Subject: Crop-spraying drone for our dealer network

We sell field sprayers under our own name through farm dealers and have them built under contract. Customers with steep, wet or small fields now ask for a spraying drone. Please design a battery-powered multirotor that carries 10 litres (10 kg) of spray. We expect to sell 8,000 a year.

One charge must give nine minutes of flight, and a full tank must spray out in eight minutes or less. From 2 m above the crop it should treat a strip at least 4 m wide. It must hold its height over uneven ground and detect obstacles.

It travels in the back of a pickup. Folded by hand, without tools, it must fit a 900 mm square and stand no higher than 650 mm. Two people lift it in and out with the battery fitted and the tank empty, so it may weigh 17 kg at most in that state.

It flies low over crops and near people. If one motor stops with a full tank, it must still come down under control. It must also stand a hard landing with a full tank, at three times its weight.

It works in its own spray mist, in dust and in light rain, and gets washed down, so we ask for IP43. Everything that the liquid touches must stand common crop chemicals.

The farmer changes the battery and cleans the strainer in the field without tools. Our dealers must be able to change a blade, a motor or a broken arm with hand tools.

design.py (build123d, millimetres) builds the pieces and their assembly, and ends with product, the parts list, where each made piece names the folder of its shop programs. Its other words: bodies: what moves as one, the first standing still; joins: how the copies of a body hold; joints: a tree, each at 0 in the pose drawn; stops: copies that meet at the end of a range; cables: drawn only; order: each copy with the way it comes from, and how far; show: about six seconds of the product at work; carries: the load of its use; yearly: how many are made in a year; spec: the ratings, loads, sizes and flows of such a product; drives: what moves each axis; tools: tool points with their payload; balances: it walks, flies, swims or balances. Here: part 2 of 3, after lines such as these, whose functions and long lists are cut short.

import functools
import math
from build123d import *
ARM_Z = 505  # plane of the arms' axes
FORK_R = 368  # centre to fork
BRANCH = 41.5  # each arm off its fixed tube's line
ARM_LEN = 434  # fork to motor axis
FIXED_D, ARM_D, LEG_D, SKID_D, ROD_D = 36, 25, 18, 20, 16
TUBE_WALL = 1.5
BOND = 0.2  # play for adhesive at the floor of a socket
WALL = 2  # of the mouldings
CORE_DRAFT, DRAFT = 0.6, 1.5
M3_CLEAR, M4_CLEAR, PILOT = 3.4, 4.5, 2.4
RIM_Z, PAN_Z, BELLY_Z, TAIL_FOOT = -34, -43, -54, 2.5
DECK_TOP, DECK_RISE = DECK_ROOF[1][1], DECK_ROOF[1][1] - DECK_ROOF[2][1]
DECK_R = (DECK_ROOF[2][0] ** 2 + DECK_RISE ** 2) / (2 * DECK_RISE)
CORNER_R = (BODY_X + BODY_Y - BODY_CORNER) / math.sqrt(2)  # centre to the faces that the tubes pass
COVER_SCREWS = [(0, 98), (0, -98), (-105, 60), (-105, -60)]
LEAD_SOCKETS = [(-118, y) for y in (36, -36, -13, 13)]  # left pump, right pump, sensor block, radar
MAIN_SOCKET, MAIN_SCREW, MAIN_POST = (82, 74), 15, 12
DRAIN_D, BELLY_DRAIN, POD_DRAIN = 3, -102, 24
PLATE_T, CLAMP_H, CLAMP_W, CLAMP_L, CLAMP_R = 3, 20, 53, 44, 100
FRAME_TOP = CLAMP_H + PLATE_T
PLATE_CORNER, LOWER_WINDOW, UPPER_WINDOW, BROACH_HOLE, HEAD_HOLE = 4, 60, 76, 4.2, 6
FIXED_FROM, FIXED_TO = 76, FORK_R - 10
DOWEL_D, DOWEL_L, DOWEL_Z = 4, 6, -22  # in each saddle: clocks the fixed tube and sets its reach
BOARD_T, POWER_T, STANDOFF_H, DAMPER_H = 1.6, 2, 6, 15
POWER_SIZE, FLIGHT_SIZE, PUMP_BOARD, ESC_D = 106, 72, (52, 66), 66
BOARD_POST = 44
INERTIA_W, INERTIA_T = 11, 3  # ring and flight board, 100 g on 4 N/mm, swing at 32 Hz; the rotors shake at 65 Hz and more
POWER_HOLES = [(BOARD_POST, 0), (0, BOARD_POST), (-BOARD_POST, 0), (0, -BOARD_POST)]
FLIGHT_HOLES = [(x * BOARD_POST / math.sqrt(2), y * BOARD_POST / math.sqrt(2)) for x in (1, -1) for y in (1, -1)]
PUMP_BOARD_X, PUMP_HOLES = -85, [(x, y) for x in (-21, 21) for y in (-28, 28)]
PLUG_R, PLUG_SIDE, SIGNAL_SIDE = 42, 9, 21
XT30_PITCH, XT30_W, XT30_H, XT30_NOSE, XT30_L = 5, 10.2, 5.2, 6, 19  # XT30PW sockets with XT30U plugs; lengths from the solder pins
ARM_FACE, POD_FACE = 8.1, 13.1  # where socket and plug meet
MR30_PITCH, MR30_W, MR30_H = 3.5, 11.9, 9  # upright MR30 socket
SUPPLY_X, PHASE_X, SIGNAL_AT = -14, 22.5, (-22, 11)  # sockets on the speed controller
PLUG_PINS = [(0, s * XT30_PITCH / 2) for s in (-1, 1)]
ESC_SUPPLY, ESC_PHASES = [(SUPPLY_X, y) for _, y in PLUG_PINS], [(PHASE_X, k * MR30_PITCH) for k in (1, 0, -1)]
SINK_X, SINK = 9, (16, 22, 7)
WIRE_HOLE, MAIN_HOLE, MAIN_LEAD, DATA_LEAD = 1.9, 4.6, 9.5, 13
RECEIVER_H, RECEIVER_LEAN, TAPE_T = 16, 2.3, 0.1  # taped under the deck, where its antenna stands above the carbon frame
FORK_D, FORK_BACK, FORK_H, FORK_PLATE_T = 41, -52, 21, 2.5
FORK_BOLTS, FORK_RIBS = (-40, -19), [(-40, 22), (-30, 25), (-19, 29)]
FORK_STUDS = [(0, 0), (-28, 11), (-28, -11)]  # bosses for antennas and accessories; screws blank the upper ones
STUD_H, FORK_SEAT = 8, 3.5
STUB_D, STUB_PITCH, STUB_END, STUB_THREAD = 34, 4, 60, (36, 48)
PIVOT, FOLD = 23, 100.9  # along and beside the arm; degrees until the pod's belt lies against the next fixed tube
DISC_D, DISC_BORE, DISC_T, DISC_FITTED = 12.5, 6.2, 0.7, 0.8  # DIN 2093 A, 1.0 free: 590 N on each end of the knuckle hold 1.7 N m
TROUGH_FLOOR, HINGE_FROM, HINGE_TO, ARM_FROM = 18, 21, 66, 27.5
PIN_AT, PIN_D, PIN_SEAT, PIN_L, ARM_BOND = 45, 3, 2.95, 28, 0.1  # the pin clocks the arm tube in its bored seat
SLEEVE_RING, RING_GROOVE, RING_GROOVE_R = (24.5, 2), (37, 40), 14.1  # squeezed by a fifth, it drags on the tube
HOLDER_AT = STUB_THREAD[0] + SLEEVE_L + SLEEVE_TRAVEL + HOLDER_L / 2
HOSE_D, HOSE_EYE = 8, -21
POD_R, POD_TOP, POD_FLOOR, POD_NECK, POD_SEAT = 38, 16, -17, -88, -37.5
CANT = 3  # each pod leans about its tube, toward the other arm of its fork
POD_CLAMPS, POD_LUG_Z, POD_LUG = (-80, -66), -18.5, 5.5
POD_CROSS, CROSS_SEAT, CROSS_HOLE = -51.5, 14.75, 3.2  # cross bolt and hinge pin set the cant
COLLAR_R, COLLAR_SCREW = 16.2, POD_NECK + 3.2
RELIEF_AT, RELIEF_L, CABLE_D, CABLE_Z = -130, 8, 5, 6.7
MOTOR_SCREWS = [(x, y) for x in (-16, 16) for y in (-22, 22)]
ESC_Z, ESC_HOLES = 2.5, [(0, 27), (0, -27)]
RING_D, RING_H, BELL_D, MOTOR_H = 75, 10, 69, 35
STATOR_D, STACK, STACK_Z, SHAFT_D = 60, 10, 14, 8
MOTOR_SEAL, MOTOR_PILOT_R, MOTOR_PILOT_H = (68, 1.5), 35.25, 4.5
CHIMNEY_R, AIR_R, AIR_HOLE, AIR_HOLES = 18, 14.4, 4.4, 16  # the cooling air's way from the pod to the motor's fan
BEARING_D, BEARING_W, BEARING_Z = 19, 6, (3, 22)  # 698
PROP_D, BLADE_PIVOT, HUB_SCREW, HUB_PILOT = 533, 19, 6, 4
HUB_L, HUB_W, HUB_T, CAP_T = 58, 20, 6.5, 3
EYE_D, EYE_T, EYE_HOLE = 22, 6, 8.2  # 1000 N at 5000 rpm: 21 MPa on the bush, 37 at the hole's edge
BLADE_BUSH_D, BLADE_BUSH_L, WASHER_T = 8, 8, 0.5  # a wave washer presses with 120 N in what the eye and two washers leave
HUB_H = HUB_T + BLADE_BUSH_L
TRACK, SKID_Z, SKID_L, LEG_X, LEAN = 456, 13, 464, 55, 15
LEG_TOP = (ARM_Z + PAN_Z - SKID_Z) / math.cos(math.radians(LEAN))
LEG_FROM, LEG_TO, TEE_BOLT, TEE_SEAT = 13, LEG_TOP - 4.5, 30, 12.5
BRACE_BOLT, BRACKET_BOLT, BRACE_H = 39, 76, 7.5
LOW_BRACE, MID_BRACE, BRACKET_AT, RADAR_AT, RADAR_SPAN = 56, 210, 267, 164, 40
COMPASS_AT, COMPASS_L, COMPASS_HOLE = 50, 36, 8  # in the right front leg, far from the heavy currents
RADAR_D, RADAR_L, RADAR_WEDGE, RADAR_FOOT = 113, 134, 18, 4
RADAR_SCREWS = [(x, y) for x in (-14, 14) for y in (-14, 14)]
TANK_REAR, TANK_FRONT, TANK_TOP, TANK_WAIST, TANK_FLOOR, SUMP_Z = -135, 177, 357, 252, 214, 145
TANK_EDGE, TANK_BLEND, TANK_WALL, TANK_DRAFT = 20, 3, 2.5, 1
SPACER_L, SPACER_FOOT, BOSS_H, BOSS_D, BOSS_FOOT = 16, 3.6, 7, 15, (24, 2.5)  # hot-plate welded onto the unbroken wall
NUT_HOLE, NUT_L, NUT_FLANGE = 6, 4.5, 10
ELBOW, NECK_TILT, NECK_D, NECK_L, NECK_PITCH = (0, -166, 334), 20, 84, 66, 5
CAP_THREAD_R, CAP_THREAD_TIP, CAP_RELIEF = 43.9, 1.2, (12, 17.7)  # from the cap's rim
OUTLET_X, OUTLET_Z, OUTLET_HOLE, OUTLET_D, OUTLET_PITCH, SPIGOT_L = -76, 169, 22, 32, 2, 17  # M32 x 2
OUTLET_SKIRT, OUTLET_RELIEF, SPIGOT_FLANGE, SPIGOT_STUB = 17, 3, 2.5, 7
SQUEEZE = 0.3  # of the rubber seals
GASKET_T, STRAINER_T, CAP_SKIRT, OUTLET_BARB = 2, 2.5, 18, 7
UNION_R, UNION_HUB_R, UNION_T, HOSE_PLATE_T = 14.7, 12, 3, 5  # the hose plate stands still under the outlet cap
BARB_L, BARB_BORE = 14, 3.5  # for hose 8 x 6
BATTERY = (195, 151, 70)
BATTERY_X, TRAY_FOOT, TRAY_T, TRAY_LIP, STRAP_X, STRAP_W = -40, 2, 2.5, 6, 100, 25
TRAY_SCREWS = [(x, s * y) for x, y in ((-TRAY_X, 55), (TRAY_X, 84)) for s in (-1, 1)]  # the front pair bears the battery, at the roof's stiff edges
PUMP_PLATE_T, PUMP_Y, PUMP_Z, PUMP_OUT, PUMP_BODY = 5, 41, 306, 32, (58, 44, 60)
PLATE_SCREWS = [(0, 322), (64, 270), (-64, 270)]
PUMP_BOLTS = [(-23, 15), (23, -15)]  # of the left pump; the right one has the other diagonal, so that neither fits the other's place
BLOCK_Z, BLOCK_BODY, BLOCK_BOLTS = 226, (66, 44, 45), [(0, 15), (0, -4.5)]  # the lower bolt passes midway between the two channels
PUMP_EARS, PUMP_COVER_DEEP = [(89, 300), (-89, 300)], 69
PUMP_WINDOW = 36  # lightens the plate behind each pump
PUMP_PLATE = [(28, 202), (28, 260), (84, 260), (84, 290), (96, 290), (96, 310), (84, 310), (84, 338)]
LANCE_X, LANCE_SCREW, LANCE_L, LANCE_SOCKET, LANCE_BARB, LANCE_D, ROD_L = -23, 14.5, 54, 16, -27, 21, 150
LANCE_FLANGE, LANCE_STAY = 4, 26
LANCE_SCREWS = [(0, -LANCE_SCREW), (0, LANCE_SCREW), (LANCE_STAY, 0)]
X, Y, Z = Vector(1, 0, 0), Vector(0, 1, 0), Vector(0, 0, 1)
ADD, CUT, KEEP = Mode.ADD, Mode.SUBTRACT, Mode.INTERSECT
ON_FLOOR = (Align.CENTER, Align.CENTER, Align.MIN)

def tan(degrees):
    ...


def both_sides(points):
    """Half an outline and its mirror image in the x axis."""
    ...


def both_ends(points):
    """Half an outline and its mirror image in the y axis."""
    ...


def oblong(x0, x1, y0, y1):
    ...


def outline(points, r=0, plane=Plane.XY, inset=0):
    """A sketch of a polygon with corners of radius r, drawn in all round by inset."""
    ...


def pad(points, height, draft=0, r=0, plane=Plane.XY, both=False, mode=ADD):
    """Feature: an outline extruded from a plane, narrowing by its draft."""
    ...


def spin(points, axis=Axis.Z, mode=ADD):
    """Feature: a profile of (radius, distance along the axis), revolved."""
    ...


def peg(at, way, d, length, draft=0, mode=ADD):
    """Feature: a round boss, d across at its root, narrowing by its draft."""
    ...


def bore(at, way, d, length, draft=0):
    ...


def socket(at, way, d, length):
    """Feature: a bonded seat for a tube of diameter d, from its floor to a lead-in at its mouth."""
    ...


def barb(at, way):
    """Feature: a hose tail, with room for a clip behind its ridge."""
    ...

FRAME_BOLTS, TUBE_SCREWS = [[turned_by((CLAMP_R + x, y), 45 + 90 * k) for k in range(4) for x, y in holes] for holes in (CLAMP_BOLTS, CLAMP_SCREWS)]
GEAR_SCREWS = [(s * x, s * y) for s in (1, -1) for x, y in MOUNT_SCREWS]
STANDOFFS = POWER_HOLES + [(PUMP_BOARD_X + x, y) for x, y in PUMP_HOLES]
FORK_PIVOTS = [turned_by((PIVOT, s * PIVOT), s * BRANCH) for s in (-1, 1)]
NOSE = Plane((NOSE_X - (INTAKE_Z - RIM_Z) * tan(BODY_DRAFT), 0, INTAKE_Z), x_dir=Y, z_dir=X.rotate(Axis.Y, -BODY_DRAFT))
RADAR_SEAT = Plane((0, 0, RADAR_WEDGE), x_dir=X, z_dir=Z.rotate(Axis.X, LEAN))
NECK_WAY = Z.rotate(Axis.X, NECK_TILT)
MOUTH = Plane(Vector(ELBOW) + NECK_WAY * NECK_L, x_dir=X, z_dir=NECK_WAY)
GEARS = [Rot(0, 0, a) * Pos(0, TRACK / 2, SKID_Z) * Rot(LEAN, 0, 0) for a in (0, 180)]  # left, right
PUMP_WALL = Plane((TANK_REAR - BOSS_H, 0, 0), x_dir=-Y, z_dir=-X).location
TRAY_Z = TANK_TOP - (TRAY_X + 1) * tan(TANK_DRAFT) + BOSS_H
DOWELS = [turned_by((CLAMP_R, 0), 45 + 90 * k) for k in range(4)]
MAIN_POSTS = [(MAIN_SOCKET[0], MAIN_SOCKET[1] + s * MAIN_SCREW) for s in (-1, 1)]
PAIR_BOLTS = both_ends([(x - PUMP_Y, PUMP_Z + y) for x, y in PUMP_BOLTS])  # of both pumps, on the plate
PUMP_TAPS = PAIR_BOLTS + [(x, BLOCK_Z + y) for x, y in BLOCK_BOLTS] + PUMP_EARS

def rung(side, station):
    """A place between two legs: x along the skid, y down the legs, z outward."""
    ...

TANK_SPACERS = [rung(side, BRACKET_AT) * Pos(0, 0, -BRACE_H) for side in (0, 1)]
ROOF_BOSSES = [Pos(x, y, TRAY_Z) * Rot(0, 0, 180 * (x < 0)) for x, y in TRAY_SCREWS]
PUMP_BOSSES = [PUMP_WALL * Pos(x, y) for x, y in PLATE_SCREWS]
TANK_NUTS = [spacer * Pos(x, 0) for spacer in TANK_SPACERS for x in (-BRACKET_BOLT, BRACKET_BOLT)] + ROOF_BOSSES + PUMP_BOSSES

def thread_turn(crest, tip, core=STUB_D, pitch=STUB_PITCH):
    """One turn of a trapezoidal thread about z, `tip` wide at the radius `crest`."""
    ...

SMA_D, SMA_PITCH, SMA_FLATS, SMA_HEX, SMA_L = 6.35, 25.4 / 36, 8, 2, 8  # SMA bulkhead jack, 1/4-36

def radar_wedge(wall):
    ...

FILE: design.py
def make_radar_bracket(drilled=True):
    with BuildPart() as bracket:
        for side in (-1, 1):  # a cross from brace to brace
            way = Vector(BRACE_BOLT, side * RADAR_SPAN)
            pad(oblong(-way.length - 5.5, way.length + 5.5, -5.5, 5.5), RADAR_FOOT, 0.6, 5, Plane((0, 0, 0), x_dir=way, z_dir=Z))
        add(radar_wedge(0))
        add(radar_wedge(3), mode=CUT)
        with GridLocations(2 * BRACE_BOLT, 2 * RADAR_SPAN, 2, 2):
            Hole(M3_CLEAR / 2)
        if drilled:
            for x, y in RADAR_SCREWS:
                bore(RADAR_SEAT.from_local_coords((x, y)), -RADAR_SEAT.z_dir, M3_CLEAR, 4)
    return bracket.part


# ---------------------------------------------------------------- tank and spray gear
def rounded_vessel(end_view, side_view, radius):
    """Two views' common body, drafted both ways from the parting at x = 0 and rounded outward."""
    with BuildPart() as vessel:
        for way, keep in ((1, Keep.TOP), (-1, Keep.BOTTOM)):
            with BuildPart():
                pad(both_ends(end_view), way * TANK_FRONT, TANK_DRAFT, plane=Plane.YZ.offset(-way))
                pad(side_view, TRACK / 2, plane=Plane.XZ, both=True, mode=KEEP)
                offset(amount=radius)
                split(bisect_by=Plane.YZ, keep=keep)
    return vessel.part


@functools.cache
def tank_form(wall, past=0):
    """Body, funnel, sump and spout; with a wall, the room inside. The flanks follow the legs."""
    e = TANK_EDGE
    gap = BRACE_H + SPACER_L - (BRACKET_BOLT + 1) * tan(TANK_DRAFT)
    flank = [(TRACK / 2 - (z - SKID_Z) * tan(LEAN) - (gap + e) / math.cos(math.radians(LEAN)), z) for z in (TANK_WAIST, TANK_TOP - e)]
    body = rounded_vessel([(80, TANK_FLOOR + e), *flank], [(TANK_REAR + e, TANK_TOP), (TANK_FRONT - e, TANK_TOP), (TANK_FRONT - e, 314), (120, 246), (70, 226), (-90, 226), (TANK_REAR + e, 256)], e - wall)
    funnel = rounded_vessel([(9, SUMP_Z + e), (62, TANK_WAIST)], [(-20, 155), (2, 155), (72, 260), (-76, 260)], e - wall)
    r, inward = NECK_D / 2 - wall, Y.rotate(Axis.X, -NECK_TILT)
    with BuildPart() as snout:
        peg((OUTLET_X + wall, 0, OUTLET_Z), X, 42 - 2 * wall, 55, -TANK_DRAFT)
        fillet(snout.edges().sort_by(Axis.X)[0], 4 - wall)
    with BuildPart() as form:
        add(funnel)
        add(snout.part)
        fillet(form.edges(Select.NEW), TANK_BLEND + wall)
        for keep in (Keep.TOP, Keep.BOTTOM):
            with BuildPart() as half:
                add(body)
                peg(ELBOW, inward, 2 * r, 95)
                split(bisect_by=Plane.YZ, keep=keep)
                curved = half.edges().filter_by(lambda edge: edge.geom_type in (GeomType.ELLIPSE, GeomType.BSPLINE))
                fillet(curved.filter_by(lambda edge: abs((edge @ 0.5 - Vector(ELBOW)).cross(inward).length - r) < 0.01), TANK_BLEND + wall)
        with Locations(ELBOW):
            Sphere(r + 1)
        peg(ELBOW, NECK_WAY, 2 * r, NECK_L + past)
        for k in () if wall else (0.5, 1.5):
            with Locations(MOUTH.location * Pos(0, 0, GASKET_T - SQUEEZE - CAP_SKIRT + k * NECK_PITCH) * Rot(0, 0, 360 * k)):
                add(thread_turn(CAP_THREAD_R - 0.4, CAP_THREAD_TIP - 0.4, NECK_D, NECK_PITCH))
    return form.part


def make_tank():
    with BuildPart() as tank:
        add(tank_form(0))
        add(tank_form(TANK_WALL, 1), mode=CUT)
        bore((OUTLET_X - 1, 0, OUTLET_Z), X, OUTLET_HOLE, 6)
    return tank.part


def make_filler_cap(threaded=True):
    r = NECK_D / 2
    with BuildPart() as cap:
        spin([(0, -CAP_SKIRT), (r + 4.7, -CAP_SKIRT), (r + 4.3, 1.2), (r + 2.4, 3), (r - 2, 3), (r - 3, 2.2), (12, 2.2), (11.5, 3), (9.5, 3), (9, 2.2), (0, 2.2)])
        with PolarLocations(0, 2):
            pad(oblong(11, r - 1, -1.2, 1.2), 0.7, 10, plane=Plane.XY.offset(2.2))  # rib across the sunk top
        with PolarLocations(0, 16):
            pad(oblong(r + 1, r + 5.5, -3, 3), CAP_SKIRT + 0.5, DRAFT, 1.2, Plane.XY.offset(-CAP_SKIRT))  # grip ribs
        spin([(0, -CAP_SKIRT), (r + 0.7, -CAP_SKIRT), (r + 0.4, 0), (0, 0)], mode=CUT)
        Hole(3)  # for the vent valve's stem
        with PolarLocations(6, 4):  # air comes in past its umbrella as the tank empties
            Hole(1)
        if threaded:  # cut, with a relief, for want of an unscrewing core
            with Locations(*[Pos(0, 0, (k - 0.75) * NECK_PITCH - CAP_SKIRT) * Rot(0, 0, 360 * (k - 0.75)) for k in (0.25, 1.25, 2.25)]):
                add(thread_turn(CAP_THREAD_R, CAP_THREAD_TIP, NECK_D, NECK_PITCH), mode=CUT)
            spin(oblong(0, CAP_THREAD_R + 0.1, *[z - CAP_SKIRT for z in CAP_RELIEF]), mode=CUT)
    return cap.part


GASKET = (NECK_D + 2.5, NECK_D - 10)  # snaps in behind the cap's thread


def make_cap_gasket():
    with BuildPart() as gasket:
        Cylinder(GASKET[0] / 2, GASKET_T, align=ON_FLOOR)
        Hole(GASKET[1] / 2)
    return gasket.part


def spigot_room():
    return [(8.3, -SPIGOT_STUB), (8.5, 3), (12.7, 3), (13, SPIGOT_L)]


def make_outlet_spigot(turned=True):
    r, shoulder = OUTLET_D / 2, SPIGOT_FLANGE
    shank = [(r - 1, SPIGOT_L), (r, SPIGOT_L - 1), (r, shoulder)] if turned else [(r + 0.15, SPIGOT_L), (r + 0.3, shoulder)]
    with BuildPart() as spigot:  # spin-welded into the sump
        spin([*spigot_room(), *shank, (r + 1, shoulder), (r + 1.1, 0), (OUTLET_HOLE / 2, 0), (OUTLET_HOLE / 2 - 0.1, -SPIGOT_STUB)])
        if turned:
            spin(oblong(r - 0.65 * OUTLET_PITCH, r + 2, shoulder, shoulder + OUTLET_RELIEF), mode=CUT)
    return spigot.part


def make_outlet_cap(tapped=True):
    """A union nut: it comes off by hand and the hoses stay on their plate."""
    r, skirt = OUTLET_D / 2, OUTLET_SKIRT
    with BuildPart() as cap:
        spin([(0, -skirt), (r + 2.8, -skirt), (r + 2.5, UNION_T - 1), (r + 1.5, UNION_T), (0, UNION_T)])
        with PolarLocations(0, 8):
            pad(oblong(r + 1, r + 4, -1.5, 1.5), skirt, DRAFT, 1, Plane.XY.offset(-skirt))
        spin([(0, -skirt), (r - OUTLET_PITCH / 2 + 0.09, -skirt), (r - OUTLET_PITCH / 2 - 0.07, 0), (UNION_HUB_R + 0.3, 0), (UNION_HUB_R + 0.2, UNION_T), (0, UNION_T)], mode=CUT)
        if tapped:
            bore((0, 0, 0), -Z, OUTLET_D, skirt)
            bore((0, 0, 0), -Z, OUTLET_D + 0.2, OUTLET_RELIEF)
    return cap.part


def make_hose_plate():
    with BuildPart() as plate:
        spin([(0, 2), (10, 2), (10.5, 0), (UNION_R, 0), (UNION_R - 0.1, UNION_T), (UNION_HUB_R, UNION_T), (UNION_HUB_R - 0.3, HOSE_PLATE_T - 0.5), (0, HOSE_PLATE_T)])
        for x in (-OUTLET_BARB, OUTLET_BARB):
            barb((x, 0, HOSE_PLATE_T), Z)
            bore((x, 0, HOSE_PLATE_T + BARB_L), -Z, BARB_BORE, HOSE_PLATE_T + BARB_L, -CORE_DRAFT)
    return plate.part


def make_battery_tray():
    """z = 0 on the tank's four nuts."""
    x0, x1, w = BATTERY_X - 0.3, BATTERY_X + BATTERY[0] + 0.3, BATTERY[1] / 2 + 0.3
    under, floor, high = Plane.XY.offset(TRAY_FOOT), TRAY_FOOT + TRAY_T, 34
    spread = high * tan(1)
    with BuildPart() as tray:
        pad(oblong(x0 - 3, x1 + 3, -w - 3, w + 3), TRAY_T + high, 1, 8, under)
        pad(oblong(x0 - spread, x1 + spread, -w - spread, w + spread), -high, 1, 5.5, Plane.XY.offset(floor + high), mode=CUT)
        pad([(x0 + 15, 40), (x0 + 40, 20), (x1 - 20, 20), (x1 - 8, floor + TRAY_LIP), (x1 + 9, floor + TRAY_LIP), (x1 + 9, 40)], w + 5, plane=Plane.XZ, both=True, mode=CUT)  # low flanks, and a lip in front
        for x, y in TRAY_SCREWS[:2]:
            pad(oblong(x - 8, x0 - 1, y - 8, y + 8), TRAY_T, 3, 4, under)
        for x, y in TRAY_SCREWS[2:]:
            pad(oblong(x - 14, x + 14, y - 12, y + 8) if y > 0 else oblong(x - 14, x + 14, y - 8, y + 12), TRAY_T, 1, 4, under)
        with Locations(*TRAY_SCREWS):
            peg((0, 0, TRAY_FOOT), -Z, 12, TRAY_FOOT, 5)
            bore((0, 0, 0), Z, M4_CLEAR, floor)
            bore((0, 0, floor), -Z, 9.4, 2.6, 45)
    return tray.part


def make_pump_plate():
    with BuildPart() as plate:
        pad(both_ends(PUMP_PLATE), PUMP_PLATE_T, r=4)
        with Locations(*PLATE_SCREWS):
            Hole(M4_CLEAR / 2)
        with Locations(*PUMP_TAPS):
            Hole(2)
        with Locations((-PUMP_Y, PUMP_Z), (PUMP_Y, PUMP_Z)):
            Hole(PUMP_WINDOW / 2)
    return plate.part


@functools.cache
def pump_cover_form(wall):
    with BuildPart() as form:
        for half, low, high, deep in ((82, 260, 338, PUMP_COVER_DEEP), (72, 300, 361, PUMP_COVER_DEEP - 8)):  # over the pumps; over their motors
            with BuildPart() as hood:
                pad(oblong(wall - half, half - wall, low + wall, high - wall), deep - wall, 2, 14 - wall)
                fillet(hood.edges().group_by(Axis.Z)[-1], 9 - wall)
    return form.part


def pump_cover_notches(mode):
    pad(both_ends([(67, -1), (64, 59)]), 12, plane=Plane.XZ.offset(-268), mode=mode)  # hoses leave below
    pad(both_ends([(20, -1), (18, 14)]), 12, plane=Plane.XZ.offset(-365), mode=mode)  # leads enter above


def make_pump_cover():
    with BuildPart() as cover:
        add(pump_cover_form(0))
        for x, y in PUMP_EARS:
            pad(oblong(x - 9, x + 7, y - 8, y + 8) if x > 0 else oblong(x - 7, x + 9, y - 8, y + 8), 3, 3, 2)
        for x in (-40, 40):  # tabs on the upper rim
            pad(oblong(x - 8, x + 8, 357, 366), 3, 3, 2)
        add(pump_cover_form(WALL), mode=CUT)
        pump_cover_notches(CUT)
        with Locations(*PUMP_EARS):
            bore((0, 0, 0), Z, M4_CLEAR, 3)
    return cover.part


def make_lance_head(drilled=True):
    """Hangs under a side pod; the hose enters at its side and the drop rod below."""
    with BuildPart() as head:
        pad(oblong(-8, 8, -LANCE_FLANGE - 0.12, 1), LANCE_SCREW + 4.5, CORE_DRAFT, plane=Plane.XZ, both=True)
        pad(oblong(0, LANCE_STAY + 5, -LANCE_FLANGE, 1), 8, CORE_DRAFT, plane=Plane.XZ, both=True)  # a stay against knocks along the arm
        pad([(8, -2), (LANCE_STAY - 2, -2), (8, -16)], 1.3, 2, plane=Plane.XZ, both=True)
        split(bisect_by=Plane.XY, keep=Keep.BOTTOM)
        peg((0, 0, 0), -Z, LANCE_D, LANCE_L)
        barb((-LANCE_D / 2, 0, LANCE_BARB), -X)
        socket((0, 0, LANCE_SOCKET - LANCE_L), -Z, ROD_D, LANCE_SOCKET)
        bore((0, 0, LANCE_SOCKET - LANCE_L), Z, 14.4, LANCE_L - LANCE_SOCKET - 3, CORE_DRAFT)
        if drilled:
            with Locations(*LANCE_SCREWS):
                Hole(1.6)
            bore((0, 0, LANCE_BARB), -X, BARB_BORE, LANCE_D + BARB_L)
    return head.part


# ---------------------------------------------------------------- boards
def board(size, thickness, holes):
    with BuildPart() as part:
        with BuildSketch():
            RectangleRounded(*size, 3)
            with Locations(*holes):
                Circle(1.6, mode=CUT)
        extrude(amount=thickness)
    return part.part


def make_power_board():
    with BuildPart() as part:
        add(board((POWER_SIZE, POWER_SIZE), POWER_T, POWER_HOLES))
        with PolarLocations(MAIN_LEAD, 2, -45):
            Hole(MAIN_HOLE / 2)
        with PolarLocations(PLUG_R, 4, 45), Locations((0, -PLUG_SIDE), (0, PLUG_SIDE)), Locations(*PLUG_PINS):
            Hole(WIRE_HOLE / 2)
    return part.part


def make_flight_board():
    return board((FLIGHT_SIZE, FLIGHT_SIZE), BOARD_T, FLIGHT_HOLES)


def make_inertia_ring():
    with BuildPart() as part:
        Cylinder(BOARD_POST + INERTIA_W / 2, INERTIA_T, align=ON_FLOOR)
        Hole(BOARD_POST - INERTIA_W / 2)
        with Locations(*POWER_HOLES):
            Hole(M3_CLEAR / 2)
    return part.part


def make_pump_board():
    return board(PUMP_BOARD, BOARD_T, PUMP_HOLES)


def make_speed_controller():
    with BuildPart() as part:
        with BuildSketch():
            Circle(ESC_D / 2)
            for x, y in MOTOR_SCREWS:  # notches round the motor's pillars
                with Locations((1.2 * x, 1.2 * y)):
                    SlotCenterPoint((0, 0), (0.2 * x, 0.2 * y), 11.5, mode=CUT)
            with Locations(*ESC_HOLES):
                Circle(1.6, mode=CUT)
            with Locations(*ESC_SUPPLY, *ESC_PHASES):
                Circle(WIRE_HOLE / 2, mode=CUT)
        extrude(amount=BOARD_T)
    return part.part


# ---------------------------------------------------------------- bought units
def air_holes():
    with PolarLocations(AIR_R, AIR_HOLES):
        Hole(AIR_HOLE / 2)


def make_motor_base():
    """The pod's sealed lid: what comes in at the ring runs out there again, and the air leaves the pod up a chimney."""
    r, h = MOTOR_PILOT_R, MOTOR_PILOT_H / 2
    with BuildPart() as base:
        spin([(x, z - h) for x, z in both_sides([(r - 2.5, h), (r, h), (r, 1.05), (r - 0.95, 1.05)])])  # pilot with the O-ring's groove
        chamfer(base.edges().group_by(Axis.Z)[0], 0.4)
        spin([(7.5, 0), (RING_D / 2, 0), (RING_D / 2 - 1, RING_H), (BELL_D / 2 - 1, RING_H), (BELL_D / 2 - 1, 2), (12, 2), (12, BEARING_Z[1] + BEARING_W), (7.5, BEARING_Z[1] + BEARING_W)])
        with Locations((0, 0, 4.2)), PolarLocations(RING_D / 2 - 2, 24, 7.5):
            Box(8, 7, 4.4, mode=CUT)  # air outlets in the red ring
        for z in BEARING_Z:
            bore((0, 0, z), Z, BEARING_D, BEARING_W)
        with Locations(*MOTOR_SCREWS):
            peg((0, 0, 0), Z, 7, 7)
            bore((0, 0, 0), Z, 3, 7)
        spin(oblong(CHIMNEY_R - 1.2, CHIMNEY_R, 2, STACK_Z + STACK / 2 - 2))
        air_holes()
        pad(PHASE_COLLAR, 2, r=2, mode=CUT)
    return base.part


def make_motor_stator():
    with BuildPart() as stator:
        with BuildSketch(Plane.XY.offset(STACK_Z - 2.5)):
            Circle(STATOR_D / 2)
            with PolarLocations(STATOR_D / 2, 24):
                Rectangle(22, 1.2, mode=CUT)
        extrude(amount=STACK + 5)
        spin([(r, STACK_Z + STACK / 2 + z) for r, z in both_sides([(12, 2), (18, 2), (18, 7.5), (28, 7.5), (28, STACK / 2), (31, STACK / 2)])], mode=KEEP)  # spider, coils, tooth tips
        air_holes()
    return stator.part


def make_motor_bearing():
    with BuildPart() as bearing:
        spin([(r, BEARING_W / 2 + z) for r, z in both_sides([(SHAFT_D / 2, 3), (5.7, 3), (5.7, 2.6), (8, 2.6), (8, 3), (BEARING_D / 2, 3)])])
    return bearing.part


def make_motor_bell():
    r, shaft, hub = BELL_D / 2, SHAFT_D / 2 - 0.02, BEARING_Z[1] + BEARING_W
    with BuildPart() as bell:
        spin([(0, 1), (5.5, 1), (5.5, BEARING_Z[0] - 0.05), (shaft, BEARING_Z[0] - 0.05), (shaft, hub), (5.5, hub), (5.5, hub + 0.4), (11, hub + 0.4), (13, MOTOR_H - 2.5), (r - 5, MOTOR_H - 3.5),
              (r - 2, 28), (r - 2, RING_H + 0.6), (r, RING_H + 0.6), *[at for z in (21, 23.5, 26) for at in ((r, z), (r - 0.6, z + 0.4), (r, z + 0.8))], (r, 30), (r - 3, MOTOR_H - 1.5), (r - 12, MOTOR_H),
              (HUB_PILOT / 2, MOTOR_H), (HUB_PILOT / 2, MOTOR_H + HUB_H + 2), (HUB_PILOT / 2 - 0.5, MOTOR_H + HUB_H + 2.5), (0, MOTOR_H + HUB_H + 2.5)])
        with Locations((0, 0, STACK_Z + STACK / 2)), PolarLocations(STATOR_D / 2 + 1.6, 28):
            Box(2.5, 5.5, STACK + 1)  # magnets
        with Locations((0, 0, MOTOR_H - 5)), PolarLocations(24, 12):
            Box(11, 0.8, 5.6)  # fan vanes
        for side in (-1, 1):
            bore((0, side * HUB_SCREW, MOTOR_H), -Z, 3, 6.2)
    return bell.part


PUMP_PORTS = [(-17, 51), (17, 51)]  # inlet and outlet of the left pump; across and out from the plate
ARROW_W, ARROW_L, ARROW_DEEP = 4, 10, 0.5  # flow arrows on the head


def make_pump():
    """Left-hand head and gear case, with the motor's stator on top; y is up."""
    w, h, deep = PUMP_BODY
    with BuildPart() as pump:
        pad(oblong(-w / 2, w / 2, -h / 2, h / 2), deep, r=4)
        pad(oblong(-14, 14, -14, 14), -2, r=6, plane=Plane.XY.offset(deep), mode=CUT)
        peg((0, h / 2, PUMP_OUT), Y, 48, 5)
        peg((0, h / 2, PUMP_OUT), Y, 35, 20)
        bore((0, -16, PUMP_OUT), Y, 6, 2 * h)
        bore((0, -7, PUMP_OUT), Y, 26, 14)  # room of the eccentric
        for (x, z), tip in zip(PUMP_PORTS, (ARROW_L / 2, -ARROW_L / 2)):  # each port's check valve opens the way its arrow points: in, out
            barb((x, -h / 2, z), -Y)
            bore((x, -h / 2 - BARB_L, z), Y, 4, BARB_L + h / 2)
            pad([(x - ARROW_W / 2, -tip), (x + ARROW_W / 2, -tip), (x, tip)], -ARROW_DEEP, plane=Plane.XY.offset(deep), mode=CUT)
        peg((0, 7 - h / 2, deep - 2), Z, 12, 6)  # cap of the bypass valve, which opens from outlet to inlet at 4 bar
        bore((0, 0, PUMP_PORTS[0][1] - 3), Z, 38, 6)  # diaphragm chamber
        with Locations(*PUMP_BOLTS):
            bore((0, 0, 0), Z, M4_CLEAR, deep)
    return pump.part


def make_right_pump():
    """The right-hand pump of the pair: its inlet lies outboard too, and its outlet over the sensor block."""
    with BuildPart() as pump:
        add(make_pump())
        mirror(about=Plane.YZ, mode=Mode.REPLACE)
    return pump.part


def make_pump_rotor():
    top = PUMP_BODY[1] / 2
    with BuildPart() as rotor:
        spin([(0, -15), (2.97, -15), (2.97, top + 20.1), (6, top + 20.1), (6, top + 22), (18, top + 22), (18, top + 5.5), (22, top + 5.5), (22, top + 23), (19, top + 26), (0, top + 26)])
        peg((1.2, 0, -6.9), Z, 19, 13.8)  # eccentric with its bearing
    return rotor.part


BLOCK_INLETS, BLOCK_OUTLETS = (-24, 24), [(-13, 12), (4, 12)]  # across, under the pumps' outlets; (up, out)


def make_sensor_block():
    """Two channels, each with a flow and pressure sensor and an outlet to either side."""
    w, h, deep = BLOCK_BODY
    with BuildPart() as block:
        pad(oblong(-w / 2, w / 2, -h / 2, h / 2), deep, r=4)
        for x, (up, out) in zip(BLOCK_INLETS, BLOCK_OUTLETS):
            peg((x, -h / 2, deep + 6), Y, 18, h - BARB_L)
            barb((x, h / 2 - BARB_L, deep + 6), Y)
            for s in (-1, 1):
                barb((s * w / 2, up, out), X * s)
            bore((x, up - 2, deep + 6), Y, 4, h)
            bore((x, up, out), Z, 3.5, deep + 6 - out)
            bore((-w, up, out), X, 4, 2 * w)
        with Locations(*BLOCK_BOLTS):
            Hole(M4_CLEAR / 2)
    return block.part


NOZZLE_L, VALVE_Z, VALVE_OUT = 42, -17, 14


def make_hose_clip():
    with BuildPart() as clip:
        peg((0, 0, 2), Z, HOSE_D + 1, 5)
        pad(oblong(-1.5, 1.5, 0, HOSE_D / 2 + 2.5), 5, r=0.8, plane=Plane.XY.offset(2))
        Hole(HOSE_D / 2)
    return clip.part


def make_nozzle_body():
    with BuildPart() as body:
        spin([(0, 14), (6, 14), (6.45, 13), (6.45, 0), (9, 0), (9, -7), (7.5, -9), (7.5, -28), (9, -30), (9, -NOZZLE_L), (0, -NOZZLE_L)])
        peg((0, 0, VALVE_Z), X, 14, VALVE_OUT + 6)  # check valve
        peg((0, 0, VALVE_Z), X, 8, VALVE_OUT + 22)  # bleed screw
        Hole(2.5)
    return body.part


def make_valve_cap():
    with BuildPart() as cap:
        spin([(7, -3), (12, -3), (12, 10), (9, 13), (4, 13), (4, 6), (7, 6)])
        with PolarLocations(12, 8):
            peg((0, 0, -3), Z, 3, 12)
    return cap.part


def make_nozzle_cap():
    with BuildPart() as cap:
        spin([(9, 10), (13, 10), (13, -6), (10, -13), (6, -13), (6, -3), (7.5, -3), (7.5, 0), (9, 0)])
        with PolarLocations(0, 2, 90):
            pad(oblong(12, 20, -2, 2), 15, r=1.5, plane=Plane.XY.offset(-5))  # wings
    return cap.part


def make_nozzle_tip():
    with BuildPart() as tip:
        spin([(2.5, 0), (7.5, 0), (7.5, -3), (6, -3), (6, -17), (4, -21), (0.5, -21), (0.5, -18), (2.5, -16)])
        pad([(-1.2, -22), (1.2, -22), (0, -18.5)], 8, plane=Plane.YZ, both=True, mode=CUT)  # slot that spreads the fan
    return tip.part


def make_strainer():
    with BuildPart() as strainer:
        spin([(0, 1), (12.5, 1), (12.5, 0), (OUTLET_D / 2 - 0.3, 0), (OUTLET_D / 2 - 0.3, STRAINER_T), (12.5, STRAINER_T), (12.5, 1.5), (0, 1.5)])
        with GridLocations(6.5, 6.5, 3, 3):
            Hole(2.7)
    return strainer.part


def make_vent_valve():
    with BuildPart() as valve:
        spin([(0, 5.2), (2.6, 5.2), (3.5, 2.8), (3.5, 2.2), (3, 2.2), (3, 0), (9, 0), (8, -1.6), (0, -2.2)])
    return valve.part

def make_battery():
    length, width, height = BATTERY
    with BuildPart() as battery:
        pad(oblong(0, length, -width / 2, width / 2), height, r=6)
        chamfer(battery.edges().group_by(Axis.Z)[-1], 4)
        pad(oblong(-72, 72, 9, 52), 26, 8, 8, Plane.YZ.offset(length))  # nose with the charge gauge
        pad(both_ends([(30, 16), (48, 54)]), 10, plane=Plane.YZ.offset(length + 21), mode=CUT)
        for s in (-1, 1):  # corner guards
            pad([(s * 34, 8.5), (s * 75, 8.5), (s * 75, 48), (s * 54, 48)], 28, 4, 5, Plane.YZ.offset(length))
        for z in (56, 61):  # grooves across the front
            pad(oblong(-60, 60, z, z + 1.5), -0.8, plane=Plane.YZ.offset(length), mode=CUT)
        for y in (-12, -4, 4, 12):
            bore((length + 20, y, 30), X, 3, 2)
    return battery.part


def make_strap():
    w, top = BATTERY[1] / 2, TRAY_T + BATTERY[2]
    loop = both_ends([(w + 3.3, 0), (w + 3.1, 18), (w, top - 4), (w - 4, top)])
    with BuildPart() as strap:
        extrude(outline(loop, 0, Plane.YZ, -1.5), amount=STRAP_W, dir=X)
        extrude(outline(loop, 0, Plane.YZ), amount=STRAP_W, dir=X, mode=CUT)
    return strap.part


def make_radar():
    with BuildPart() as radar:
        spin([(0, 14), (RADAR_D / 2, 14), (RADAR_D / 2 - 1.5, RADAR_L), (0, RADAR_L)])
        fillet(radar.edges().filter_by(GeomType.CIRCLE).sort_by(Axis.Z)[-1], 14)
        bore((0, 0, RADAR_L), -Z, 46, 1)
    return radar.part


def make_radar_base():
    with BuildPart() as base:
        spin([(0, 0), (38, 0), (46, 8), (46, 14), (0, 14)])
        with Locations(*RADAR_SCREWS):
            bore((0, 0, 0), Z, 3, 7)
    return base.part


def make_antenna():
    with BuildPart() as antenna:
        spin([(0, SMA_L), (SMA_D / 2, SMA_L), (SMA_D / 2, 3), (4.5, 3), (4.5, 11), (4, 12), (4, 18), (5, 24), (4.5, 95), (3, 98), (0, 98)])
    return antenna.part


def make_antenna_jack():
    with BuildPart() as jack:
        spin([(0, -11), (1.5, -11), (1.5, -FORK_PLATE_T), (SMA_D / 2, -FORK_PLATE_T), (SMA_D / 2, SMA_L - 0.4), (SMA_D / 2 - 0.4, SMA_L), (2.3, SMA_L), (2.3, SMA_L - 2), (0, SMA_L - 2)])
        with BuildSketch(Plane.XY.offset(-FORK_PLATE_T)):
            RegularPolygon(SMA_FLATS / 2, 6, major_radius=False)
        extrude(amount=-SMA_HEX)
    return jack.part


MAIN_FLANGE = -FRAME_TOP - MAIN_POST - PAN_Z


def make_main_socket():
    """Comes soldered to the power board's leads and hangs on the frame; its head passes the shell."""
    with BuildPart() as part:
        pad(oblong(-8, 8, -MAIN_SCREW - 3.5, MAIN_SCREW + 3.5), -3, r=3, plane=Plane.XY.offset(MAIN_FLANGE))
        pad(oblong(-8, 8, -11, 11), -17 - MAIN_FLANGE, r=1, plane=Plane.XY.offset(MAIN_FLANGE))
        pad(oblong(-5.8, 5.8, -9.8, 9.8), MAIN_FLANGE + 7, r=1)
        with Locations((0, MAIN_SCREW), (0, -MAIN_SCREW)):
            Hole(M3_CLEAR / 2)
        pad(MAIN_KEY, 8, plane=Plane.YZ, mode=CUT)
    return part.part


MAIN_KEY = [(-9, -14), (6, -14), (9, -11), (9, -9), (6, -6), (-9, -6)]


def make_main_plug():
    with BuildPart() as plug:
        pad(MAIN_KEY, 8, plane=Plane.YZ)
        pad(oblong(-11, 11, -16.5, -3.5), 24, r=3, plane=Plane.YZ.offset(8))
    return plug.part


def keyed(width, height):
    """A connector's nose, with two corners cut off."""
    return both_sides([(-width / 2, height / 2), (width / 2 - 1, height / 2), (width / 2, height / 2 - 1)])


def xt30(start, end, nose, mode):
    """Half of a pair along x, with the nose that begins at `nose`, or the room for it."""
    with BuildPart() as part:
        pad(oblong(start, end, -XT30_W / 2, XT30_W / 2), XT30_H)
        pad(keyed(XT30_W - 1.4, XT30_H - 1.4), XT30_NOSE, plane=Plane((nose, 0, XT30_H / 2), x_dir=Y, z_dir=X), mode=mode)
    return part.part


def make_arm_socket():
    return xt30(-1, ARM_FACE, ARM_FACE, ADD)


def make_arm_plug():
    return xt30(ARM_FACE, XT30_L, ARM_FACE, CUT)


def make_pod_socket():
    return xt30(-1, POD_FACE, POD_FACE - XT30_NOSE, CUT)


def make_pod_plug():
    return xt30(POD_FACE, XT30_L, POD_FACE - XT30_NOSE, ADD)


PHASE_BODY = oblong(PHASE_X - XT30_H / 2, PHASE_X + XT30_H / 2, -MR30_W / 2, MR30_W / 2)
PHASE_COLLAR = oblong(PHASE_X - 4, PHASE_X + 4, -7.5, 7.5)
PHASE_FACE = Plane((PHASE_X, 0, ESC_Z + BOARD_T + MR30_H - POD_TOP), x_dir=Y, z_dir=Z)  # from the motor's base


def make_phase_socket():
    with BuildPart() as part:
        pad(PHASE_BODY, -MR30_H, plane=Plane.XY.offset(PHASE_FACE.origin.Z))
        pad(keyed(MR30_W - 1.4, XT30_H - 1.4), -XT30_NOSE, plane=PHASE_FACE, mode=CUT)
    return part.part


def make_phase_plug():
    """Floats in a rubber collar that seals the motor's floor, and mates as the motor goes down on its pilot."""
    with BuildPart() as plug:
        pad(keyed(MR30_W - 1.4, XT30_H - 1.4), -XT30_NOSE, plane=PHASE_FACE)
        chamfer(plug.edges().group_by(Axis.Z)[0], 0.5)
        pad(PHASE_BODY, 8, plane=Plane.XY.offset(PHASE_FACE.origin.Z))
        pad(PHASE_COLLAR, 4, r=2)
    return plug.part


def make_heat_sink():
    length, width, height = SINK
    with BuildPart() as sink:  # fins along the air that comes from the arm tube
        Box(length, width, height, align=ON_FLOOR)
        with Locations((0, 0, 1.5)), GridLocations(0, 3, 1, 7):
            Box(length, 2, height, align=ON_FLOOR, mode=CUT)
    return sink.part


LEAD_CODES = {"Lead": 180, "Sensor": 90, "Radar": 135}  # degrees between two keys: no plug enters a socket of another kind


def lead_keys(code, mode):
    with Locations(Rot(0, 0, 0), Rot(0, 0, code)):
        pad(oblong(2.6, 3.6, -0.6, 0.6), 6, plane=Plane.XY.offset(-3), mode=mode)


def lead_socket(kind):
    with BuildPart() as part:
        spin([(0, -9), (5, -9), (5, 0), (7.5, 0), (7.5, 3), (3.5, 3), (3.5, -3), (0, -3)])
        lead_keys(LEAD_CODES[kind], ADD)
    return part.part


def lead_plug(kind):
    with BuildPart() as plug:
        spin([(0, -3), (3.5, -3), (3.5, 3), (6.5, 3), (6.5, 15), (5, 17), (0, 17)])
        lead_keys(LEAD_CODES[kind], CUT)
        peg((0, 0, 11), X, 9, 18, 4)
    return plug.part


def make_compass():
    r = (LEG_D - BOND) / 2 - TUBE_WALL
    with BuildPart() as compass:
        spin([(0, 0), (r, 0), (r, COMPASS_L - 1), (r - 1, COMPASS_L), (0, COMPASS_L)])
    return compass.part


def make_drain_plug():
    r = DRAIN_D / 2 + 0.04
    with BuildPart() as plug:
        spin([(0, -0.8), (2.5, -0.8), (2.5, 0), (r, 0), (r, WALL - 0.3), (r - 0.3, WALL), (0, WALL)])
    return plug.part


def module(length, width, height):
    with BuildPart() as case:
        pad(oblong(-length / 2, length / 2, -width / 2, width / 2), height, r=3)
        chamfer(case.edges().group_by(Axis.Z)[-1], 1)
    return case.part


def make_satellite_receiver():
    return module(36, 44, RECEIVER_H)


def make_radio():
    return module(34, 46, 14)


def make_damper():
    with BuildPart() as damper:
        spin([(0, -6), (1.5, -6), (1.5, 0), (3.5, 0), (3.5, 3), (2.8, 6), (3.5, 9), (3.5, DAMPER_H), (1.5, DAMPER_H), (1.5, DAMPER_H - 5.5), (0, DAMPER_H - 5.5)])
    return damper.part


def make_tank_nut():
    with BuildPart() as nut:  # threaded from end to end; its knurl is left plain
        spin([(2, 0), (NUT_HOLE / 2, 0), (NUT_HOLE / 2, -NUT_L), (NUT_FLANGE / 2, -NUT_L), (NUT_FLANGE / 2, -NUT_L - 1), (2, -NUT_L - 1)])
    return nut.part


def make_disc_spring():
    with BuildPart() as disc:
        spin([(DISC_D / 2, 0), (DISC_D / 2, DISC_T), (DISC_BORE / 2, DISC_FITTED), (DISC_BORE / 2, DISC_FITTED - DISC_T)])
    return disc.part


def o_ring(inside, cord):
    with BuildPart() as part:
        Torus((inside + cord) / 2, cord / 2)
    return part.part


def dowel(d, length):
    with BuildPart() as part:
        Cylinder(d / 2, length, align=ON_FLOOR)
        chamfer(part.edges().filter_by(GeomType.CIRCLE), d / 10)
    return part.part


def broaching_nut(height):
    with BuildPart() as nut:  # the shank's knurl, 4.7 across, is left plain
        spin([(1.5, -1.5), (BROACH_HOLE / 2, -1.5), (BROACH_HOLE / 2, 0), (2.8, 0), (2.8, height), (1.5, height)])
    return nut.part


def ring(inside, outside, height):
    with BuildPart() as part:
        spin(oblong(inside / 2, outside / 2, 0, height))
    return part.part


def make_wave_washer():
    return ring(BLADE_BUSH_D + 0.4, 15, BLADE_BUSH_L - EYE_T - 2 * WASHER_T)


def screw(name):
    """A standard screw from its name."""
    kind, size = name.split()
    d, length = map(float, size.lstrip("M").split("x"))
    cap = 0.75 * d + 0.5
    head = {
        "ISO4762": [(d / 2, 0), (cap, 0), (cap, 0.9 * d), (0.9 * cap, d)],
        "ISO7380": [(d / 2, 0), (0.95 * d, 0), (0.95 * d, 0.08 * d), (0.86 * d, 0.22 * d), (0.39 * d, 0.55 * d)],
        "ISO10642": [(d / 2, -0.62 * d), (1.12 * d, 0)],
        "TAPPING": [(d / 2, 0), (2.75, 0), (2.75, 1.4), (1.8, 2.4)],
    }[kind]
    tip = [(0.3, -length), (d / 2, 2.3 - length)] if kind == "TAPPING" else [(0.38 * d, -length), (d / 2, 0.12 * d - length)]
    with BuildPart() as part:
        spin([(0, -length), *tip, *head, (0, head[-1][1])])
        with BuildSketch(Plane.XY.offset(head[-1][1])):
            RegularPolygon((0.4 if kind == "ISO4762" else 0.31) * d, 6, major_radius=False)
        extrude(amount=-(0.55 if kind == "ISO4762" else 0.4) * d, mode=CUT)
    return part.part


def nut(d, flats, height, collar=0):
    with BuildPart() as part:
        with BuildSketch():
            RegularPolygon(flats / 2, 6, major_radius=False)
        extrude(amount=height)
        if collar:
            peg((0, 0, height), Z, 0.95 * flats, collar, 14)
        Hole(d / 2)
    return part.part


# ---------------------------------------------------------------- where the copies stand
def facing(at, way):
    return Plane(Vector(*at), z_dir=way).location


FLIP, ALONG_X = Rot(180, 0, 0), Rot(0, 90, 0)
BODY = Pos(0, 0, ARM_Z)
SPOKES = [BODY * Rot(0, 0, 45 + 90 * k) for k in range(4)]
FORKS = [spoke * Pos(FORK_R, 0) for spoke in SPOKES]
SIDES = [-1, 1] * 4  # the way each arm folds, and its rotor turns
ARMS = [FORKS[i // 2] * Rot(0, 0, side * BRANCH) for i, side in enumerate(SIDES)]
PODS = [arm * Pos(ARM_LEN, 0) * Rot(side * CANT, 0, 0) for arm, side in zip(ARMS, SIDES)]
MOTORS = [pod * Pos(0, 0, POD_TOP) for pod in PODS]
BELLS = [motor * Rot(0, 0, 90 - side * (BRANCH - 22.5)) for motor, side in zip(MOTORS, SIDES)]  # blades along the rotor circle
HUBS = [bell * Pos(0, 0, MOTOR_H) for bell in BELLS]
EYES = [hub * Rot(0, 0, a) * Pos(BLADE_PIVOT, 0, HUB_T + WASHER_T + EYE_T / 2) for hub in HUBS for a in (0, 180)]
SPRAY_ARMS = [1, 2, 5, 6]
LANCES = [PODS[i] * Pos(LANCE_X, 0, POD_FLOOR) for i in SPRAY_ARMS]
NOZZLES = [lance * Pos(0, 0, LANCE_SOCKET - LANCE_L - ROD_L) for lance in LANCES]
FORK_AXES = [fork * Pos(x, y) for fork in FORKS for x, y in FORK_PIVOTS + [(x, 0) for x in FORK_BOLTS]]
POD_LUGS = [pod * facing((x, 0, POD_LUG_Z), Y) for pod in PODS for x in POD_CLAMPS]
LUG_SEAT = POD_LUG - 0.06
LEGS = [gear * Pos(x, 0) for gear in GEARS for x in (-LEG_X, LEG_X)]
BRACES = [rung(0, LOW_BRACE), rung(1, MID_BRACE), rung(0, RADAR_AT - RADAR_SPAN), rung(0, RADAR_AT + RADAR_SPAN)]
BRACKETS = [rung(side, BRACKET_AT) for side in (0, 1)]
BRACE_AXES = [place * Pos(x, 0) for place in BRACKETS + BRACES for x in (-BRACE_BOLT, BRACE_BOLT)]
RADAR_BRACKET = rung(0, RADAR_AT) * Pos(0, 0, BRACE_H) * Rot(0, 0, 180)
RADAR = RADAR_BRACKET * RADAR_SEAT.location
SPIGOT = Plane((OUTLET_X, 0, OUTLET_Z), x_dir=-Y, z_dir=-X).location
HOSE_PLATE = SPIGOT * Pos(0, 0, SPIGOT_L + STRAINER_T - SQUEEZE)
OUTLET_CAP = HOSE_PLATE * Pos(0, 0, UNION_T)
FILLER_CAP = MOUTH.location * Pos(0, 0, GASKET_T - SQUEEZE)
PUMP_FACE = PUMP_WALL * Pos(0, 0, PUMP_PLATE_T)
PUMPS = [PUMP_FACE * Pos(s * PUMP_Y, PUMP_Z) for s in (-1, 1)]  # left, right
PUMP_ROTORS = [pump * Pos(0, 0, PUMP_OUT) * Rot(-90, 0, 0) for pump in PUMPS]
BLOCK = PUMP_FACE * Pos(0, BLOCK_Z)
BATTERY_AT = Pos(BATTERY_X, 0, TRAY_Z + TRAY_FOOT + TRAY_T)
BOARD_LEVEL = BODY * Pos(0, 0, STANDOFF_H - CLAMP_H)
FLIGHT = BOARD_LEVEL * Pos(0, 0, POWER_T + DAMPER_H + INERTIA_T) * Rot(0, 0, 45)
ARM_PLUGS = [BOARD_LEVEL * Rot(0, 0, 45 + 90 * (i // 2)) * Pos(PLUG_R, side * PLUG_SIDE, POWER_T) for i, side in enumerate(SIDES)]
POD_PLUGS = [pod * Pos(SUPPLY_X, 0, ESC_Z + BOARD_T) * Rot(0, 0, 180) for pod in PODS]
LEAD_PLUGS = [BODY * Pos(x, y, BELLY_Z) * Rot(0, 0, a) * FLIP for (x, y), a in zip(LEAD_SOCKETS, (110, -110, 180, 180))]
MAIN = BODY * Pos(*MAIN_SOCKET, PAN_Z)
INTAKE = BODY * NOSE.location
RECEIVER = BODY * Pos(0, 0, DECK_TOP - WALL - DECK_R) * Rot(0, RECEIVER_LEAN, 0) * Pos(0, 0, DECK_R - TAPE_T - RECEIVER_H)
RADIO = BODY * Pos(0, -83, -CLAMP_H)
PLAIN_FORKS, ANTENNA_FORKS = [0, 2], [1, 3]
UNDER_FORKS = [fork * FLIP * Pos(0, 0, FORK_H) for fork in FORKS]
ANTENNAS = [UNDER_FORKS[k] * Pos(0, 0, STUD_H) for k in ANTENNA_FORKS]
ARM_TUBES = [pod * Pos(ARM_FROM - ARM_LEN, 0) * ALONG_X for pod in PODS]
SLEEVES = [arm * Pos(STUB_THREAD[0], 0) * ALONG_X for arm in ARMS]
COMPASS = LEGS[2] * Pos(0, 0, COMPASS_AT)
# Hose tails, each at its root with z along it
LANCE_TAILS = [lance * facing((-LANCE_D / 2, 0, LANCE_BARB), -X) for lance in LANCES]
TANK_TAILS = [HOSE_PLATE * Pos(s * OUTLET_BARB, 0, HOSE_PLATE_T) for s in (-1, 1)]
SUCTION_TAILS, PRESSURE_TAILS = [[pump * facing((hand * x, -PUMP_BODY[1] / 2, out), -Y) for pump, hand in zip(PUMPS, (1, -1))] for x, out in PUMP_PORTS]
INLET_TAILS = [BLOCK * facing((x, BLOCK_BODY[1] / 2 - BARB_L, BLOCK_BODY[2] + 6), Y) for x in BLOCK_INLETS]
DELIVERY_TAILS = [BLOCK * facing((s * BLOCK_BODY[0] / 2, *BLOCK_OUTLETS[rear]), X * s) for s, rear in ((-1, 0), (-1, 1), (1, 1), (1, 0))]

AT = {
    "Lower plate": [BODY * Pos(0, 0, -FRAME_TOP)],
    "Upper plate": [BODY * Pos(0, 0, CLAMP_H)],
    "Root clamp": [spoke * Pos(CLAMP_R, 0) for spoke in SPOKES],
    "Root saddle": [spoke * Pos(CLAMP_R, 0) * FLIP for spoke in SPOKES],
    "Top cover": [BODY],
    "Lower shell": [BODY],
    "Rim seal": [BODY * Pos(0, 0, RIM_Z)],
    "Intake": [INTAKE],
    "Air filter": [INTAKE],
    "Grommet": [spoke * Pos(CORNER_R - 0.3, 0) * ALONG_X for spoke in SPOKES],
    "Fixed tube": [spoke * Pos(FIXED_FROM, 0) * ALONG_X * Rot(0, 0, 90) for spoke in SPOKES],
    "Fork": FORKS,
    "Fork plate": [fork * Pos(0, 0, FORK_H) for fork in FORKS] + [UNDER_FORKS[k] for k in PLAIN_FORKS],
    "Antenna plate": [UNDER_FORKS[k] for k in ANTENNA_FORKS],
    "Pivot bush": [axis * Pos(0, 0, -FORK_H) for axis in FORK_AXES],
    "Hinge seal": [arm * Pos(TROUGH_FLOOR, 0) * ALONG_X for arm in ARMS],
    "Hinge end": [arm * Rot(90 - 90 * side, 0, 0) for arm, side in zip(ARMS, SIDES)],
    "Arm tube": ARM_TUBES[::2],
    "Arm tube CCW": ARM_TUBES[1::2],
    "Cable relief": [pod * Pos(RELIEF_AT, 0) * ALONG_X for pod in PODS],
    "Lock sleeve": SLEEVES,
    "Arm holder": [arm * Plane((HOLDER_AT, 0, 0), x_dir=Y * side, z_dir=X * side).location for arm, side in zip(ARMS, SIDES)],
    "Pod": PODS,
    "Lens": PODS,
    "Speed controller": [pod * Pos(0, 0, ESC_Z) for pod in PODS],
    "Hub": HUBS,
    "Hub cap": [hub * Pos(0, 0, HUB_H) for hub in HUBS],
    "Blade CW": [eye for j, eye in enumerate(EYES) if SIDES[j // 2] < 0],
    "Blade CCW": [eye for j, eye in enumerate(EYES) if SIDES[j // 2] > 0],
    "Leg mount": [gear * Pos(0, 0, LEG_TOP) for gear in GEARS],
    "Leg": [leg * Pos(0, 0, LEG_FROM) for leg in LEGS],
    "Skid tee": LEGS,
    "Skid": [gear * Pos(-SKID_L / 2, 0) * ALONG_X for gear in GEARS],
    "Skid cap": [gear * Rot(0, 0, a) * Pos(SKID_L / 2, 0) * ALONG_X for gear in GEARS for a in (0, 180)],
    "Brace half": [place * Rot(a, 0, 0) for place in BRACES for a in (0, 180)],
    "Tank bracket": [place * Rot(a, 0, 0) for place in BRACKETS for a in (0, 180)],
    "Tank spacer": TANK_SPACERS,
    "Roof boss": ROOF_BOSSES,
    "Pump boss": PUMP_BOSSES,
    "Radar bracket": [RADAR_BRACKET],
    "Tank": [Pos()],
    "Filler cap": [FILLER_CAP],
    "Cap gasket": [FILLER_CAP * Pos(0, 0, -GASKET_T)],
    "Outlet spigot": [SPIGOT],
    "Outlet cap": [OUTLET_CAP],
    "Hose plate": [HOSE_PLATE],
    "Battery tray": [Pos(0, 0, TRAY_Z)],
    "Pump plate": [PUMP_WALL],
    "Pump cover": [PUMP_FACE],
    "Lance head": LANCES,
    "Drop rod": NOZZLES,
    "Power board": [BOARD_LEVEL],
    "Flight board": [FLIGHT],
    "Inertia ring": [BOARD_LEVEL * Pos(0, 0, POWER_T + DAMPER_H)],
    "Pump board": [BOARD_LEVEL * Pos(PUMP_BOARD_X, 0)],
    "Motor base": MOTORS,
    "Motor stator": MOTORS,
    "Motor bearing": [motor * Pos(0, 0, z) for motor in MOTORS for z in BEARING_Z],
    "Motor bell": BELLS,
    "Phase plug": MOTORS,
    "Phase socket": MOTORS,
    "Motor seal": [motor * Pos(0, 0, -MOTOR_PILOT_H / 2) for motor in MOTORS],
    "Heat sink": [pod * Pos(SINK_X, 0, ESC_Z) * FLIP for pod in PODS],
    "Drain plug": [pod * Pos(POD_DRAIN, 0, POD_FLOOR) for pod in PODS] + [BODY * Pos(BELLY_DRAIN, 0, BELLY_Z)],
    "Pump": PUMPS[:1],
    "Right pump": PUMPS[1:],
    "Pump rotor": PUMP_ROTORS,
    "Sensor block": [BLOCK],
    "Hose clip": LANCE_TAILS + TANK_TAILS + SUCTION_TAILS + PRESSURE_TAILS + INLET_TAILS + DELIVERY_TAILS,
    "Nozzle body": NOZZLES,
    "Valve cap": [nozzle * Pos(VALVE_OUT, 0, VALVE_Z) * ALONG_X for nozzle in NOZZLES],
    "Nozzle cap": [nozzle * Pos(0, 0, -NOZZLE_L) for nozzle in NOZZLES],
    "Nozzle tip": [nozzle * Pos(0, 0, -NOZZLE_L) for nozzle in NOZZLES],
    "Strainer": [SPIGOT * Pos(0, 0, SPIGOT_L)],
    "Vent valve": [FILLER_CAP],
    "Battery": [BATTERY_AT],
    "Strap": [Pos(STRAP_X, 0, TRAY_Z + TRAY_FOOT)],
    "Radar": [RADAR],
    "Radar base": [RADAR],
    "Antenna": ANTENNAS,
    "Antenna jack": ANTENNAS,
    "Jack nut": ANTENNAS,
    "Main socket": [MAIN],
    "Main plug": [MAIN],
    "Arm socket": ARM_PLUGS,
    "Arm plug": ARM_PLUGS,
    "Pod socket": POD_PLUGS,
    "Pod plug": POD_PLUGS,
    **{f"{kind} {half}": places for kind, places in zip(LEAD_CODES, (LEAD_PLUGS[:2], LEAD_PLUGS[2:3], LEAD_PLUGS[3:])) for half in ("socket", "plug")},
    "Compass": [COMPASS],
    "Satellite receiver": [RECEIVER],
    "Radio": [RADIO],
    "Damper": [BOARD_LEVEL * Pos(x, y, POWER_T) for x, y in POWER_HOLES],
    "Tank nut": TANK_NUTS,
    "Cover nut": [BODY * Pos(x, y, CLAMP_H) * FLIP for x, y in COVER_SCREWS],
    "Standoff": [BODY * Pos(x, y, -CLAMP_H) for x, y in STANDOFFS],
    "Socket post": [BODY * Pos(x, y, -FRAME_TOP) * FLIP for x, y in MAIN_POSTS],
    "Root dowel": [BODY * Pos(x, y, DOWEL_Z) for x, y in DOWELS],
    "Hinge pin": [arm * Pos(PIN_AT, 0, -PIN_L / 2) for arm in ARMS],
    "Disc spring": [arm * Pos(PIVOT, side * PIVOT) * Rot(a, 0, 0) * Pos(0, 0, FORK_H - DISC_FITTED) for arm, side in zip(ARMS, SIDES) for a in (0, 180)],
    "Sleeve ring": [sleeve * Pos(0, 0, sum(RING_GROOVE) / 2) for sleeve in SLEEVES],
    "Gear spacer": [BODY * Pos(x, y, PAN_Z) for x, y in GEAR_SCREWS],
    "Blade bush": [eye * Pos(0, 0, -EYE_T / 2 - WASHER_T) for eye in EYES],
    "Wave washer": [eye * Pos(0, 0, EYE_T / 2 + WASHER_T) for eye in EYES],
    "Blade washer": [eye * Pos(0, 0, z) for eye in EYES for z in (-EYE_T / 2 - WASHER_T, EYE_T / 2)],
    "Frame bolt": [BODY * Pos(x, y, FRAME_TOP) for x, y in FRAME_BOLTS],
    "Clamp screw": [BODY * Pos(x, y, CLAMP_H) for x, y in TUBE_SCREWS],
    "Saddle screw": [BODY * Pos(x, y, -FRAME_TOP) * FLIP for x, y in FRAME_BOLTS],
    "Fork bolt": [axis * Pos(0, 0, FORK_H + FORK_SEAT) for axis in FORK_AXES],
    "Fork nut": [axis * FLIP * Pos(0, 0, FORK_H + FORK_SEAT) for axis in FORK_AXES],
    "Pod bolt": [lug * Pos(0, 0, LUG_SEAT) for lug in POD_LUGS],
    "Pod nut": [lug * FLIP * Pos(0, 0, LUG_SEAT) for lug in POD_LUGS],
    "Cross bolt": [pod * facing((POD_CROSS, -side * CROSS_SEAT, 0), Y * -side) for pod, side in zip(PODS, SIDES)],
    "Cross nut": [pod * facing((POD_CROSS, side * CROSS_SEAT, 0), Y * side) for pod, side in zip(PODS, SIDES)],
    "Controller screw": [pod * Pos(x, y, ESC_Z + BOARD_T) for pod in PODS for x, y in ESC_HOLES],
    "Small screw": [fork * Pos(x, y, FORK_H + STUD_H) for fork in FORKS for x, y in FORK_STUDS] + [UNDER_FORKS[k] * Pos(0, 0, STUD_H) for k in PLAIN_FORKS],
    "Collar screw": [pod * Pos(COLLAR_SCREW, 0, COLLAR_R) for pod in PODS],
    "Motor screw": [motor * Pos(x, y, -3) * FLIP for motor in MOTORS for x, y in MOTOR_SCREWS],
    "Hub screw": [hub * Pos(0, s * HUB_SCREW, HUB_H + CAP_T) for hub in HUBS for s in (-1, 1)],
    "Blade screw": [hub * Pos(s * BLADE_PIVOT, 0, HUB_H + CAP_T) for hub in HUBS for s in (1, -1)],
    "Lance screw": [lance * Pos(x, y, -LANCE_FLANGE) * FLIP for lance in LANCES for x, y in LANCE_SCREWS],
    "Gear screw": [BODY * Pos(x, y, -CLAMP_H) for x, y in GEAR_SCREWS],
    "Tee bolt": [leg * facing((0, TEE_SEAT, TEE_BOLT), Y) for leg in LEGS],
    "Brace bolt": [axis * Pos(0, 0, BRACE_H) for axis in BRACE_AXES[:8]],
    "Radar bolt": [axis * Pos(0, 0, BRACE_H + RADAR_FOOT) for axis in BRACE_AXES[8:]],
    "Gear nut": [axis * FLIP * Pos(0, 0, BRACE_H) for axis in BRACE_AXES] + [leg * facing((0, -TEE_SEAT, TEE_BOLT), -Y) for leg in LEGS],
    "Radar screw": [RADAR * Pos(x, y, -3) * FLIP for x, y in RADAR_SCREWS],
    "Tank bolt": [place * Pos(0, 0, 2 * BRACE_H) for place in TANK_NUTS[:4]],
    "Tray screw": [place * Pos(0, 0, TRAY_FOOT + TRAY_T - 0.2) for place in TANK_NUTS[4:8]],
    "Plate screw": [PUMP_FACE * Pos(x, y) for x, y in PLATE_SCREWS],
    "Pump bolt": [PUMP_FACE * Pos(x, y, PUMP_BODY[2]) for x, y in PAIR_BOLTS],
    "Block bolt": [BLOCK * Pos(x, y, BLOCK_BODY[2]) for x, y in BLOCK_BOLTS],
    "Ear screw": [PUMP_FACE * Pos(x, y, 3) for x, y in PUMP_EARS],
